**Background**

Children from about 18 months learn to grip, steer and follow with the eye by moving things along a fixed path. Nurseries and parents want a bead maze for this: beads and other sliders captive on bent wires above a base. The child sits on the floor or at a low table, lifts a slider, guides it through the bends and lets it drop on the far side. The toy is used indoors, is mouthed, and is wiped with a damp cloth.

**Goals**

- At least 18 sliders in several shapes and colours, with free wire to travel along.
- Any slider, or the row it pushes, moves with less than 2 N at the hand and never locks.
- The toy stands on a 15° slope, facing any way, wherever the sliders are.
- It arrives assembled and can't be opened without a tool.

**Constraints**

- Volume: 100,000 a year.
- Height: at most 380 mm with a slider on top, so that a seated child can reach over it.
- The part on the floor fits a circle of 260 mm, to stand between a sitting child's legs.
- Mass: at most 1.1 kg.
- With the base held, a 90 N pull in any direction on anything a child can grip (EN 71-1), or a 134 N push from above (ASTM F963), breaks nothing and frees nothing.
- No slider fits the small-parts cylinder, 31.7 mm across.
- No cut end or fastener can be touched in play or scratch the floor.
- The maker is a wooden-toy factory. Assembly is bench work with hand tools and simple fixtures; nothing can be formed or painted there.

## Design

**What the toddler does to it**

In play the loads are small: a bead weighs about 0.1 N. Abuse sizes the toy. A 90 N sideways pull at the top of a tall wire, with the base held, is the worst case, because the whole height is its lever. The other hard demand is that every slider passes every bend, including any that it must cross at assembly.

**Three routes, one over another**

Closed up, 20 sliders take about 400 mm of wire. One tall wire offers 860 to 890 mm above the base, so it would be nearly half full. Three wires give about 2.7 m in the same space.

Two are flat "crowns" that stand square to each other, like the outline of a tree. The dark one peaks at 332 mm. The light one has two lobes at 308 mm and dips to 286 mm between them, so it passes 46 mm under the dark one. The third, a loop of two arches joined by a low U, tops out at 248 mm, about 43 mm under the light crown. The crowns carry seven sliders each and the loop six.

The leaf-shaped sliders set the crossings. A leaf reaches 48 mm from its eye and hangs another 3 mm below the wire's centre. Clearing the next wire fully would take about 54 mm at each crossing, with a taller toy and a longer lever. So the last 10 mm of the leaf touches the wire below and has to swing over it. Whether it always does is open; a leaf that locks there must get shorter.

**Getting the longest bead round the bends**

A wire of radius r in a bend of radius R needs a bore of R + r − √((R − r)² − (L/2)²), where L is the bore's length. The drum bead is worst, with 32 mm between its countersinks. In the tightest track bend, 34 mm, it needs 8.8 mm and has 13. Balls and flattened beads have 12 mm bores, and leaves 11 mm.

**Wire: stiff or light**

The wire is 4.5 mm hard-drawn C45 steel to EN 10270-1 SL, powder coated. A 90 N side pull on the dark crown gives 45 N × 322 mm / 8.95 mm³ = 1,600 MPa in each leg, against a yield of about 950. The wire therefore takes a set. A 6 mm wire would stay straight at 680 MPa, but has 1.78 times the steel. That adds 0.3 kg to a toy of about 1 kg and breaks the mass limit. The test asks that nothing breaks or comes free, so I keep 4.5 mm.

**Holding six wire ends**

The simplest base is one 12 mm board with straight wire ends glued into blind holes 9 mm deep. Under the side pull a crown's leg brings 45 N × 320 mm = 14 N·m to its hole. Even spread evenly, that presses 4 × 14,400 / (4.5 × 9²) = 158 MPa on the wood. Beech bears about 50 under a thin pin.

So there are two beech boards, a 12 mm base board and a 14 mm oval, and the crowns get feet. Each leg passes a notch in the edge of the upper, oval board, turns in under it and ends in a flat hook of 105° round a screw. A straight foot could roll; a flat hook can't. The hooks lie in grooves 4 mm deep in the base board, so the 4.5 mm wire stands 0.5 mm proud. The boards never touch, and all the screw force clamps the feet.

The screws' inserts set the oval's thickness. Under the side pull an insert sees an estimated 1,580 N. A 12 mm oval has room for 8 mm inserts, which hold about 1,900 N. That margin is too thin for beech, which varies from board to board. At 14 mm the oval takes 10 mm inserts, which hold about 1,900 × 10 / 8 = 2,375 N, half as much again as the load.

The sliders go on after coating, so they must pass the feet. Heel and hook have a 24 mm radius, where the drum needs 11.5 mm of its 13. At 20 mm it would need about 13.9 in the hook and jam.

The loop is lower and enters from above, so its legs stay straight. They run 22.5 mm deep through the oval and into the base board. Under 90 N sideways the wood there sees about 20 MPa if both legs share the load and 39 if one takes it all, which is about four fifths of its limit. Epoxy holds them in the oval, at 90 / (π × 4.5 × 14) = 0.5 MPa on one leg, and push-on rings lock them underneath. Their ends also line up the base board.

**A base that doesn't tip**

The base board has four lobes and spans 228 mm. It tips over the line between two lobes, 92.5 mm from the centre. On a 15° slope, with the sliders evenly spread, it would fall only with its centre of mass above 92.5 / tan 15° = 345 mm, which is higher than the wires. A full disc of the same span would add about 90 g without need. The grain runs between the lobes, so no lobe has it straight across.

**Making 1.4 million beads and 600,000 leaves**

- Boards: edge-glued beech, routed from both faces and lacquered. The grooves suit a 6 mm round-nosed cutter, and 3 mm of wood stays over or under every blind hole.
- Plugs (11.9 × 3.5 mm): cut from offcuts of the boards. Only the outer face is lacquered, and the screw holes are masked when the base board is, so that the glue meets bare wood.
- Wires: bent from coil on a CNC bender, feet included, then coated. This asks for arcs and straights only.
- Balls (33 mm) and flattened beads (35 mm): drilled and turned from beech rod in one set-up, sanded and painted. They need one axis and eased mouths.
- Drums (35 × 25 mm): turned, then cross-drilled in a jig, sanded and lacquered.
- Leaves: 64 × 42 × 3.5 mm, moulded in ABS, since wood this thin would split along the grain at the eye. The mould parts round the rim, the eye has 2° of draft, and the gate is at the tip, far from the eye.

Bought parts are four M5 × 16 countersunk screws with locking patches, four M5 × 10 wood inserts and two retaining rings.

**Assembly without forming anything**

1. Thread the sliders onto the finished wires, and screw the inserts into the oval board.
2. Lower the light crown, then the dark one, over the oval, and turn each 33° so that its feet swing under the board. A fixture holds them up.
3. Bring the loop in from the side, push its glued legs down through their holes and press on the rings.
4. Fit the base board from below, drive the screws and glue a plug in over each.

**Check against the brief**

- Sliders: met, 20 in four shapes.
- Moving force: not shown. A row of seven weighs about 0.7 N, which leaves 1.3 of the 2 N for friction in the bends. That has to be measured with full rows. Leaves swinging over the crossings are to be tested.
- 15° slope: met in every direction. All the sliders (0.2 kg) at 136 mm to one side would shift the centre of mass by 27 mm. It could then lie 244 mm high, and it stays below 150. Standing free, the toy still tips at about 3 N at the top (1 kg × 9.81 × 92.5 / 332).
- Closed without a tool: met; the plugs have to be drilled out before a 3 mm hexagon key reaches the screws.
- Height: met as drawn, 334 mm over the wires and 377 of 380 with a leaf on the top peak, turned tip up. Bending may add only 3 mm, so the dark crown needs a height gauge.
- Floor circle: met, 228 mm of 260.
- Mass: met, about 1 kg of 1.1 (boards 0.4, wires 0.4, sliders 0.2).
- Small parts: met; the smallest is the ball at 33 mm, over the cylinder's 31.7.
- Ends and fasteners: met. All six ends lie inside the boards, and the screw heads sit 4.5 mm up from the underside. With the toy turned over, a small finger could reach a head through an open 12 mm hole. Toddlers do turn toys over, so glued beech plugs close the four holes. They sit 0.6 mm in, with no edge to grip, and 90 N on one would put 90 / (π × 11.9 × 3.5) = 0.7 MPa on its glue. They still have to pass the pull test, since a loose one could be swallowed.
- 90 N upward and 134 N downward: to be tested. I estimate 450 and 660 MPa in the wire.
- 90 N sideways: to be tested. This is the weak spot. The light crown, whose peaks lie off centre, bends for good from about 45 N. The hooks will bed into the beech a little. An insert sees an estimated 1,580 N and holds about 2,375. Both figures are estimates and beech varies, so pull-out tests must prove the inserts before release.
- 90 N on a leaf: straight off the wire, its eye sees 90 / (2 × 2.5 × 5.5) = 3 MPa, and ABS bears about 40. Levered at the tip, it isn't shown; the bending at the eye must be worked out and tested.
- Mouthing and damp cloth: open until paints, lacquer, powder coat and ABS are tested to EN 71-3 and for fastness to saliva and wiping.
- Bench work: met; every wire is bent and coated before it reaches the bench.
- Volume: not shown. One toy's assembly must be timed, to count the benches for 100,000 a year.

design.py (build123d, millimetres) builds the pieces and their assembly, and ends with product, the parts list, where each made piece names the folder of its shop programs. Its other words: bodies: what moves as one, the first standing still; joins: how the copies of a body hold; joints: a tree, each at 0 in the pose drawn; order: each copy with the way it comes from, and how far; show: about six seconds of the product at work; along: threaded on before the wire is fixed; yearly: how many are made in a year; spec: the ratings, loads, sizes and flows of such a product; turn: leaves its place by turning.

FILE: design.py
"""Bead maze: twenty sliders on three steel wires. The loop is glued into an oval board, which clamps the crowns' feet to the base."""
from itertools import accumulate, cycle
from math import degrees, sqrt

from build123d import *


# Boards
BOARD_T, CLAMP_T, BOARD_EDGE_R = 12, 14, 1
BASE_SPAN, LOBE_R, BAY_R = 228, 44, 48
CLAMP_W, CLAMP_END_R = 80, 30
GRAIN = 45  # the base board's grain runs between its lobes
NIP = 0.5  # the feet stand this proud of the base board, so that the screws' whole force goes through them
CLAMP_Z = BOARD_T + NIP

# Wire
WIRE_D, WIRE_CHAMFER = 4.5, 0.5
WIRE_STEEL, WIRE_STOCK = "steel C45", "hard-drawn wire EN 10270-1 SL"

# Crown wires: upright legs to the knee, then bends (angle, radius) up to the arc across the middle
# The wires cross 43 and more apart, so that a hanging leaf tips over the one below and doesn't lock
CROWN_LEG, CROWN_TURN = 56, 45
DARK_KNEE, DARK_BENDS = 48, [(-84, 51), (129, 37), (-90, 34), (147, 40), (-82, 38)]
LIGHT_KNEE, LIGHT_BENDS = 57, [(-68, 52), (118, 40), (-104, 42), (175, 38)]

# Loop wire: two arches and a U between them
LOOP_LEG, LOOP_KNEE, LOOP_R, LOOP_TURN = 100, 176, 64, 122

# A crown's foot: a heel that runs in under the clamp board, and a flat hook round a screw, which can't roll
FOOT_R = 24  # of heel and hook, wide enough to thread the sliders onto the finished wire
HEEL_TURN, BAYONET = 107, 33  # the heel from the crown's plane; the turn that takes a crown into its notches
HOOK, TOE_L = 105, 9
FOOT_Z = CLAMP_Z - WIRE_D / 2
GROOVE_W, GROOVE_DEPTH, GROOVE_LEAD = 6, WIRE_D - NIP, 12  # its round floor centres the hook
NOTCH_W, NOTCH_IN, NOTCH_LIP_R = 8, 4, 2  # clear of the wire
RELIEF_L, RELIEF_H = 20, 8  # room in the clamp board for the heel

# The loop's straight legs: glued through the clamp board and locked under it by rings; their ends dowel the base board
SEAT_D, SEAT_DEPTH, LEG_Z = 4.8, 9, 4  # with room for the powder coat
RING_D, RING_HUB, RING_T, RING_H, RECESS_D, RECESS_DEPTH = 12, 8, 0.25, 1.2, 14, 1.5

# Sliders
BORE, MOUTH = 12, 13
BALL_D, BALL_L = 33, 30
FLAT_D, FLAT_H, FLAT_RIM_R, FLAT_L = 35, 19, 7.5, 17.5
DRUM_D, DRUM_L, DRUM_EDGE_R, DRUM_BORE = 35, 25, 1.5, 13
DRUM_MOUTH = 16
LEAF_L, LEAF_W, LEAF_T, LEAF_EDGE_R = 64, 42, 3.5, 1.5
EYE_OFFSET, EYE_BORE, EYE_D, EYE_H, EYE_EDGE_R = 16, 11, 16, 5.5, 1
DRAFT = 2

# Fasteners, all M5
THREAD_D = 5
SCREW_X, SCREW_Y = 70, 16
SCREW_L, SCREW_HOLE, SCREW_HEAD, SCREW_SUNK, SINK_D = 16, 5.5, 11.2, 4.5, 12
SINK_DEPTH = SCREW_SUNK - (SINK_D - SCREW_HEAD) / 2
PLUG_D, PLUG_L = SINK_D - 0.1, 3.5  # glued in under the screw's head, as far as the countersink
KEY_AF, KEY_DEPTH = 3, 2.2
INSERT_D, INSERT_L, INSERT_KEY_AF, INSERT_HOLE, INSERT_DEPTH = 9, 10, 5.1, 7.5, 11

# Sliders in their order: copy, distance from the wire's end, sag off its centre line, tip, spin about the bore
LIGHT_SLIDERS = [
    ("Blue ball bead-1", 98, -1, 0, 0),  # under the leaf
    ("Light green leaf-1", 116, -2, -4, 62),
    ("Yellow flat bead-1", 130, 0, 1, 0),
    ("Drum bead-1", 158, 0.5, -2, 90),
    ("Pink ball bead-1", 191.5, 0, 0, 0),
    ("Pale blue flat bead-1", 219.5, 0, -4, 0),
    ("Orange leaf-1", 232.5, 2, 3, 20)]
DARK_SLIDERS = [
    ("Blue ball bead-2", 98, -1, 0, 0),  # under the leaf
    ("Light green leaf-2", 116.5, 2, 2, -24),
    ("Pink ball bead-2", 135.5, 0, -1, 0),
    ("Dark green leaf-1", 154, 2.5, -5, -10),
    ("Pale blue flat bead-2", 168.5, 1, -1, 0),
    ("Drum bead-2", 195.5, -0.5, -1, -87),
    ("Blue ball bead-3", 231.5, 0, 0, 0)]
LOOP_SLIDERS = [
    ("Dark green leaf-2", 446.5, 2.5, 7, 22),
    ("Pink ball bead-3", 466.5, 1.5, 0, 0),
    ("Pale blue flat bead-3", 492, 2.5, 1, 0),
    ("Orange leaf-2", 505, 2.5, -2, 8),
    ("Yellow flat bead-2", 517.5, 2.5, -1, 0),
    ("Blue ball bead-4", 543, 1.5, 0, 0)]
SPREAD = 2  # a moving row opens by this much a slider
LEAF_RUN_ON = 7  # a leading leaf can be pushed this far into the next bend
LOOP_BACK = 60  # degrees from the loop's hindmost slider back into the front arch


def oval(length, width, end_r):
    """An oval face of four tangent arcs."""
    hub, half = length / 2 - end_r, width / 2
    side_r = (hub**2 + half**2 - end_r**2) / (2 * (half - end_r))
    x, y, _ = Vector(hub, 0) + Vector(hub, side_r - half).normalized() * end_r
    with BuildLine() as outline:
        for s in (1, -1):
            RadiusArc((s * x, s * y), (s * x, -s * y), end_r)
            RadiusArc((s * x, -s * y), (-s * x, -s * y), side_r)
    return Face(outline.wire())


def clover():
    """A face of four round lobes with a tangent bay between each two."""
    hub = BASE_SPAN / 2 - LOBE_R
    bay = (hub + sqrt(2 * (LOBE_R + BAY_R) ** 2 - hub**2)) / 2
    x, y, _ = Vector(hub, 0) + Vector(bay - hub, bay).normalized() * LOBE_R
    with BuildLine() as outline:
        quarter = [RadiusArc((x, y), (x, -y), LOBE_R), RadiusArc((x, y), (y, x), BAY_R)]
        add([arc.rotate(Axis.Z, angle) for angle in (90, 180, 270) for arc in quarter])
    return Face(outline.wire()).rotate(Axis.Z, -GRAIN)


def whole(half):
    """A wire's straights and arcs in order: the half, the arc across the middle, and the half back."""
    end = half[-1] @ 1
    middle = Edge.make_tangent_arc(end, half[-1] % 1, end.rotate(Axis.Z, 180))
    return [*half, middle, *(edge.rotate(Axis.Z, 180).reversed() for edge in reversed(half))]


def crown_path(foot, curl, knee, bends):
    """Centre line of a crown in the xz plane: toe, hook, heel, leg and bends."""
    hook = (Pos(Z=FOOT_Z) * JernArc((FOOT_R, 0), (1, 0), FOOT_R, curl)).edge().reversed()
    toe = Edge.make_line(hook @ 0 - hook % 0 * TOE_L, hook @ 0)
    heel = Edge.make_tangent_arc(hook @ 1, hook % 1, (0, 0, FOOT_Z + FOOT_R))
    half = [foot * edge for edge in (toe, hook, heel, Edge.make_line(heel @ 1, (0, 0, knee)))]
    point, way = (CROWN_LEG, knee), (0, 1)
    for angle, radius in bends:
        arc = JernArc(point, way, radius, angle)
        point, way = arc @ 1, arc % 1
        half.append(arc.edge().rotate(Axis.X, 90))
    return whole(half)


def loop_path():
    """Centre line of the loop wire, with its U in the xz plane."""
    leg = Edge.make_line((-LOOP_LEG, 0, LEG_Z), (-LOOP_LEG, 0, LOOP_KNEE)).rotate(Axis.Z, -LOOP_TURN)
    return whole([leg, Edge.make_tangent_arc(leg @ 1, leg % 1, (-LOOP_R, 0, LOOP_KNEE))])


def groove_path(at, path):
    """Centre line of the round floor under a crown's first foot."""
    toe, hook, *_ = path
    lead = Edge.make_line(hook @ 1, hook @ 1 + hook % 1 * GROOVE_LEAD)
    return [at * Pos(Z=(GROOVE_W - WIRE_D) / 2) * edge for edge in (toe, hook, lead)]


LIGHT_AT, DARK_AT, LOOP_AT = Rot(Z=180 + CROWN_TURN), Rot(Z=-CROWN_TURN), Rot(Z=LOOP_TURN)
HANDS, SIDES = (-1, 1), (0, 180)
LIGHT_FOOT, DARK_FOOT = (Pos(CROWN_LEG, 0) * Rot(Z=hand * HEEL_TURN) for hand in HANDS)
LIGHT_PATH = crown_path(LIGHT_FOOT, HOOK, LIGHT_KNEE, LIGHT_BENDS)
DARK_PATH = crown_path(DARK_FOOT, -HOOK, DARK_KNEE, DARK_BENDS)
LOOP_PATH = loop_path()
FEET = [Rot(Z=side) * foot for side in SIDES for foot in (LIGHT_AT * LIGHT_FOOT, DARK_AT * DARK_FOOT)]
NOTCHES = [foot * Pos(NOTCH_IN, 0) * Rot(Z=hand * (90 - HEEL_TURN)) for foot, hand in zip(FEET, cycle(HANDS))]
GROOVES = [groove_path(LIGHT_AT, LIGHT_PATH), groove_path(DARK_AT, DARK_PATH)]
LEGS = [Rot(Z=side) * Pos(LOOP_LEG, 0) for side in SIDES]
SCREWS = GridLocations(2 * SCREW_X, 2 * SCREW_Y, 2, 2).locations
TRACKS = {"Light crown wire-1": (LIGHT_AT, LIGHT_PATH, LIGHT_SLIDERS),
          "Dark crown wire-1": (DARK_AT, DARK_PATH, DARK_SLIDERS),
          "Loop wire-1": (LOOP_AT, LOOP_PATH, LOOP_SLIDERS)}


def notched_oval():
    """The clamp board's face; each notch opens square to its crown."""
    plain = oval(BASE_SPAN, CLAMP_W, CLAMP_END_R)
    with BuildSketch() as outline:
        add(plain)
        with Locations(*NOTCHES), Locations((-NOTCH_W / 2, 0)):
            SlotCenterToCenter(NOTCH_W, NOTCH_W, mode=Mode.SUBTRACT)
        lips = [corner for corner in outline.vertices(Select.LAST) if plain.wire().distance_to(corner) < 0.01]
        fillet(lips, NOTCH_LIP_R)
    return outline.face()


def make_base_board():
    with BuildPart() as board:
        extrude(clover(), BOARD_T, dir=(0, 0, 1))
        fillet(board.edges().filter_by(Plane.XY), BOARD_EDGE_R)
        for path in (Wire(groove).rotate(Axis.Z, side - GRAIN) for groove in GROOVES for side in SIDES):
            with BuildSketch(Plane(path @ 0, (0, 0, 1), path % 0)), Locations((GROOVE_W / 2, 0)):
                SlotCenterToCenter(GROOVE_W, GROOVE_W)
            sweep(path=path, mode=Mode.SUBTRACT)
            with Locations(path @ 0, path @ 1):
                Sphere(GROOVE_W / 2, mode=Mode.SUBTRACT)
                Cylinder(GROOVE_W / 2, GROOVE_W, align=(Align.CENTER, Align.CENTER, Align.MIN), mode=Mode.SUBTRACT)
        with Locations(Location((0, 0, BOARD_T), -GRAIN)), Locations(*LEGS):
            CounterBoreHole(SEAT_D / 2, RECESS_D / 2, RECESS_DEPTH, SEAT_DEPTH)
        with Locations(Rot(Z=-GRAIN)), Locations(*SCREWS), Locations(Rot(X=180)):
            Hole(SINK_D / 2, SINK_DEPTH)
            with Locations((0, 0, -SINK_DEPTH)):
                CounterSinkHole(SCREW_HOLE / 2, SINK_D / 2, counter_sink_angle=90)
    return board.part


def make_clamp_board():
    with BuildPart() as board:
        extrude(notched_oval(), CLAMP_T, dir=(0, 0, 1))
        fillet(board.edges().group_by(Axis.Z)[-1], BOARD_EDGE_R)
        with BuildSketch(), Locations(*FEET), Locations(((NOTCH_IN + RELIEF_L) / 2, 0)):
            SlotCenterToCenter(RELIEF_L - NOTCH_IN, NOTCH_W)
        extrude(amount=RELIEF_H, mode=Mode.SUBTRACT)
        with Locations(*LEGS):
            Hole(SEAT_D / 2)
        with Locations(*SCREWS), Locations(Rot(X=180)):
            Hole(INSERT_HOLE / 2, INSERT_DEPTH)
    return board.part


def bent_wire(path):
    with BuildPart() as wire:
        with BuildSketch(Plane(path[0] @ 0, z_dir=path[0] % 0)):
            Circle(WIRE_D / 2)
        sweep(path=Wire(path))
        chamfer(wire.faces().filter_by(GeomType.PLANE).edges(), WIRE_CHAMFER)
    return wire.part


def make_light_crown_wire():
    return bent_wire(LIGHT_PATH)


def make_dark_crown_wire():
    return bent_wire(DARK_PATH)


def make_loop_wire():
    return bent_wire(LOOP_PATH)


def turned_bead(section, diameter, length):
    with BuildPart() as bead:
        with BuildSketch(Plane.XZ):
            Rectangle(diameter, length, align=(Align.MIN, Align.CENTER))
            add(section, mode=Mode.INTERSECT)
        revolve(axis=Axis.Z)
        with Locations(Plane.XY, Rot(X=180)), Locations((0, 0, length / 2)):
            CounterSinkHole(BORE / 2, MOUTH / 2, counter_sink_angle=90)
    return bead.part


def make_ball_bead():
    return turned_bead(Circle(BALL_D / 2), BALL_D, BALL_L)


def make_flat_bead():
    return turned_bead(oval(FLAT_D, FLAT_H, FLAT_RIM_R), FLAT_D, FLAT_L)


def make_drum_bead():
    with BuildPart() as bead:
        with BuildSketch(Plane.YZ):
            Circle(DRUM_D / 2)
        extrude(amount=DRUM_L / 2, both=True)
        fillet(bead.edges().filter_by(GeomType.CIRCLE), DRUM_EDGE_R)
        with Locations(Plane.XY, Rot(X=180)), Locations((0, 0, DRUM_D / 2)):
            CounterSinkHole(DRUM_BORE / 2, DRUM_MOUTH / 2, counter_sink_angle=90)
    return bead.part


def make_leaf():
    collar_r = (EYE_BORE + EYE_D) / 4
    with BuildPart() as leaf:
        with BuildSketch(), Locations((EYE_OFFSET, 0)):
            Ellipse(LEAF_L / 2, LEAF_W / 2)
        extrude(amount=LEAF_T / 2, both=True)
        fillet(leaf.faces().filter_by(Plane.XY).edges(), LEAF_EDGE_R)
        Hole(collar_r)
        with BuildSketch(Plane.XZ) as collar:
            with Locations((collar_r, 0)):
                Trapezoid((EYE_D - EYE_BORE) / 2, EYE_H / 2, 90 - DRAFT, align=(Align.CENTER, Align.MIN))
            fillet(collar.vertices().group_by(Axis.Y)[-1], EYE_EDGE_R)
            mirror(about=Plane.XZ)
        revolve(axis=Axis.Z)
    return leaf.part


def make_plug():
    with BuildPart() as plug:
        Cylinder(PLUG_D / 2, PLUG_L, align=(Align.CENTER, Align.CENTER, Align.MAX))
    return plug.part


def make_screw():
    below = (Align.CENTER, Align.CENTER, Align.MAX)
    with BuildPart() as screw:
        Cylinder(THREAD_D / 2, SCREW_L, align=below)
        Cone(THREAD_D / 2, SCREW_HEAD / 2, (SCREW_HEAD - THREAD_D) / 2, align=below)
        with BuildSketch():
            RegularPolygon(KEY_AF / 2, 6, major_radius=False)
        extrude(amount=-KEY_DEPTH, mode=Mode.SUBTRACT)
    return screw.part


def make_insert():
    with BuildPart() as insert:
        with BuildSketch():
            Circle(INSERT_D / 2)
        extrude(amount=INSERT_L)
        Hole(THREAD_D / 2)
        with BuildSketch():
            RegularPolygon(INSERT_KEY_AF / 2, 6, major_radius=False)
        extrude(amount=KEY_DEPTH, mode=Mode.SUBTRACT)
    return insert.part


def make_retaining_ring():
    with BuildPart() as ring:
        with BuildSketch(Plane.XZ):
            face = [(WIRE_D / 2, RING_T - RING_H), (RING_HUB / 2, 0), (RING_D / 2, 0)]
            Polygon(*((r, z - RING_T) for r, z in face), *reversed(face), align=None)
        revolve(axis=Axis.Z)
    return ring.part


def spot(path, distance):
    """Point and direction that far along a wire."""
    return Wire(path).position_at(distance, PositionMode.LENGTH), Wire(path).tangent_at(distance, PositionMode.LENGTH)


def places(piece):
    """Where the copies of one slider hang on the wires."""
    for at, path, sliders in TRACKS.values():
        for name, distance, sag, tip, spin in sliders:
            if name.startswith(piece):
                point, way = spot(path, distance)
                yield at * Plane(point, Vector(0, 1).cross(way), way).location * Pos(sag, 0) * Rot(0, tip, spin)


def course(path, distance, travel):
    """The one arc that carries a slider from one spot on its wire to another."""
    (start, way), (end, new_way) = spot(path, distance), spot(path, distance + travel)
    turn = way.get_signed_angle(new_way, Vector(0, 1))
    return Edge.make_tangent_arc(start, (end - start).rotate(Axis.Y, -turn / 2), end)


def glide(name, arc, after, on="frame"):
    """A slider's joint along an arc of its wire."""
    return {"name": name, "type": "hinge", "on": on, "moves": name, "slack": True, "holds_by": "hand",
            "at": arc.arc_center, "axis": (arc @ 0 - arc.arc_center).cross(arc % 0).normalized(),
            "range": [0, round(degrees(arc.length / arc.radius), 2)], "after": ends(after)}


def ends(joints):
    return {joint["name"]: joint["range"][1] for joint in joints}


def slider_joints():
    """Each row is pushed up until its leader reaches the next bend; from there the leader runs on alone."""
    pushed, leaders = [], []
    for at, path, sliders in reversed(TRACKS.values()):
        (leader, lead, *_), *rest = reversed(sliders)
        starts = accumulate(edge.length for edge in path)
        bend, travel = next((edge, start - lead) for edge, start in zip(path[1:], starts) if start > lead)
        if "leaf" in leader:
            travel += LEAF_RUN_ON
        for rank, (name, distance, *_) in enumerate(rest):
            pushed.append(glide(name, at * course(path, distance, travel - rank * SPREAD), pushed))
        if path is LOOP_PATH:
            pushed[-1]["range"][0] = -LOOP_BACK
        pusher = pushed[-len(rest)]
        bend = (at * bend).rotate(Axis(pusher["at"], pusher["axis"]), -pusher["range"][1])
        # A leader rides on its wire, not on the slider that pushes it
        leaders.append(glide(leader, bend, [pusher], on=pusher["name"]))
    return pushed, leaders


def peak(wire):
    """The highest point of a wire, where a child takes hold."""
    return max((wire @ (step / 200) for step in range(101)), key=lambda point: point.Z)


def copies(piece, spots):
    return [f"{piece}-{number}" for number, _ in enumerate(spots, 1)]


if __name__ == "__main__":
    ball, flat, drum, leaf = make_ball_bead(), make_flat_bead(), make_drum_bead(), make_leaf()
    assembly = Compound(children=[
        Location((0, 0, 0), GRAIN) * make_base_board(),  # Base board-1
        Location((0, 0, CLAMP_Z)) * make_clamp_board(),  # Clamp board-1
        LIGHT_AT * make_light_crown_wire(),  # Light crown wire-1
        DARK_AT * make_dark_crown_wire(),  # Dark crown wire-1
        LOOP_AT * make_loop_wire(),  # Loop wire-1
        *[place * ball for place in places("Blue ball bead")],  # Blue ball bead
        *[place * ball for place in places("Pink ball bead")],  # Pink ball bead
        *[place * flat for place in places("Pale blue flat bead")],  # Pale blue flat bead
        *[place * flat for place in places("Yellow flat bead")],  # Yellow flat bead
        *[place * drum for place in places("Drum bead")],  # Drum bead
        *[place * leaf for place in places("Orange leaf")],  # Orange leaf
        *[place * leaf for place in places("Light green leaf")],  # Light green leaf
        *[place * leaf for place in places("Dark green leaf")],  # Dark green leaf
        *[place * Pos(Z=SINK_DEPTH) * make_plug() for place in SCREWS],  # Plug
        *[place * Pos(Z=CLAMP_Z) * make_retaining_ring() for place in LEGS],  # Retaining ring
        *[place * Pos(Z=CLAMP_Z) * make_insert() for place in SCREWS],  # Insert
        *[place * Pos(Z=SCREW_SUNK) * Rot(X=180) * make_screw() for place in SCREWS],  # Screw
    ])

PUSHED, LEADERS = slider_joints()
UP, DOWN, ACROSS = [0, 0, 1], [0, 0, -1], [0, 1, 0]
*CROWNS, LOOP = TRACKS
# Newtons of the pull test of EN 71-1 and the crush test of ASTM F963. With the base held, the side pull
# bends so thin a wire for good; the tests allow that, as long as nothing breaks or comes free.
ABUSE = [(90, UP), (90, ACROSS), (134, DOWN)]

product = {
    "name": "Bead maze",
    "yearly": 100000,
    "pieces": {
        "Base board": {"folder": "base_board", "material": "beech", "finish": "beech"},
        "Clamp board": {"folder": "clamp_board", "material": "beech", "finish": "beech"},
        "Light crown wire": {"folder": "light_crown_wire", "material": WIRE_STEEL, "finish": "#62cfb0 paint"},
        "Dark crown wire": {"folder": "dark_crown_wire", "material": WIRE_STEEL, "finish": "#0a443c paint"},
        "Loop wire": {"folder": "loop_wire", "material": WIRE_STEEL, "finish": "#46b896 paint"},
        "Blue ball bead": {"folder": "ball_bead", "material": "beech", "finish": "#1c8fb8 paint"},
        "Pink ball bead": {"folder": "ball_bead", "material": "beech", "finish": "#ebc6da paint"},
        "Pale blue flat bead": {"folder": "flat_bead", "material": "beech", "finish": "#72c6cc paint"},
        "Yellow flat bead": {"folder": "flat_bead", "material": "beech", "finish": "#e0b81e paint"},
        "Drum bead": {"folder": "drum_bead", "material": "beech", "finish": "beech"},
        "Orange leaf": {"folder": "leaf", "material": "ABS", "finish": "#e04e2c plastic"},
        "Light green leaf": {"folder": "leaf", "material": "ABS", "finish": "#6cc8b0 plastic"},
        "Dark green leaf": {"folder": "leaf", "material": "ABS", "finish": "#0c625e plastic"},
        "Plug": {"folder": "plug", "material": "beech", "finish": "beech"},
        "Retaining ring": {"bought": f"push-on retaining ring for a {WIRE_D} mm shaft", "material": "spring steel", "finish": "zinc steel", "grams": 0.2},
        "Insert": {"bought": "screw-in insert for wood M5 x 10", "material": "mild steel S235", "finish": "zinc steel", "grams": 2.5, "threads": [
            {"male": True, "d": INSERT_D, "pitch": -2.5, "from": [0, 0, 0], "to": [0, 0, INSERT_L]},
            {"male": False, "d": THREAD_D, "pitch": 0.8, "from": [0, 0, KEY_DEPTH], "to": [0, 0, INSERT_L]}]},
        "Screw": {"bought": f"ISO10642 M{THREAD_D}x{SCREW_L} with locking patch", "finish": "zinc steel"}},
    "bodies": {"frame": ["Base board-1"], **{name: [name] for name in ends(PUSHED + LEADERS)}},
    "joins": [[LOOP, "Clamp board-1", "glue"],  # epoxy, on the scuffed coat
              *[[ring, LOOP, "press"] for ring in copies("Retaining ring", LEGS)],
              *[[plug, "Base board-1", "glue"] for plug in copies("Plug", SCREWS)]],
    # Every slider spins, and runs its whole wire from leg to leg
    "joints": PUSHED + LEADERS,
    "order": [
        *[{"group": wire, "steps": [{"put": [wire]}, *[{"put": [name], "along": wire} for name, *_ in sliders]]}
          for wire, (_, _, sliders) in TRACKS.items()],
        {"put": ["Clamp board-1"]},
        {"put": copies("Insert", SCREWS), "from": DOWN, "travel": 12},
        # A fixture holds the feet up against the clamp board until the base board is on
        *[{"put": [f"@{crown}"], "turn": {"at": [0, 0, 0], "axis": UP, "angle": -hand * BAYONET}, "from": UP, "travel": 350}
          for crown, hand in zip(CROWNS, HANDS)],
        {"put": [f"@{LOOP}"], "path": [[0, 0, 28], [70, 16, 0], [30, -28, 0], [130, 12, 0]]},
        {"put": copies("Retaining ring", LEGS), "from": DOWN, "travel": 12},
        {"put": ["Base board-1"], "from": DOWN, "travel": 15},
        {"put": copies("Screw", SCREWS), "from": DOWN, "travel": 25},
        {"put": copies("Plug", SCREWS), "from": DOWN, "travel": 10}],
    "show": [
        {"move": ends(PUSHED), "seconds": 1.2},
        {"move": ends(LEADERS), "seconds": 2},
        {"move": dict.fromkeys(ends(LEADERS), 0), "seconds": 1.8},
        {"move": dict.fromkeys(ends(PUSHED), 0), "seconds": 1}],
    "spec": {"size": [None, None, 334], "grams": 1000,
             "loads": [{"on": wire, "newtons": newtons, "way": Vector(way).rotate(Axis.Z, at.orientation.Z), "at": peak(at * Wire(path))}
                       for wire, (at, path, _) in TRACKS.items() for newtons, way in ABUSE]},
}
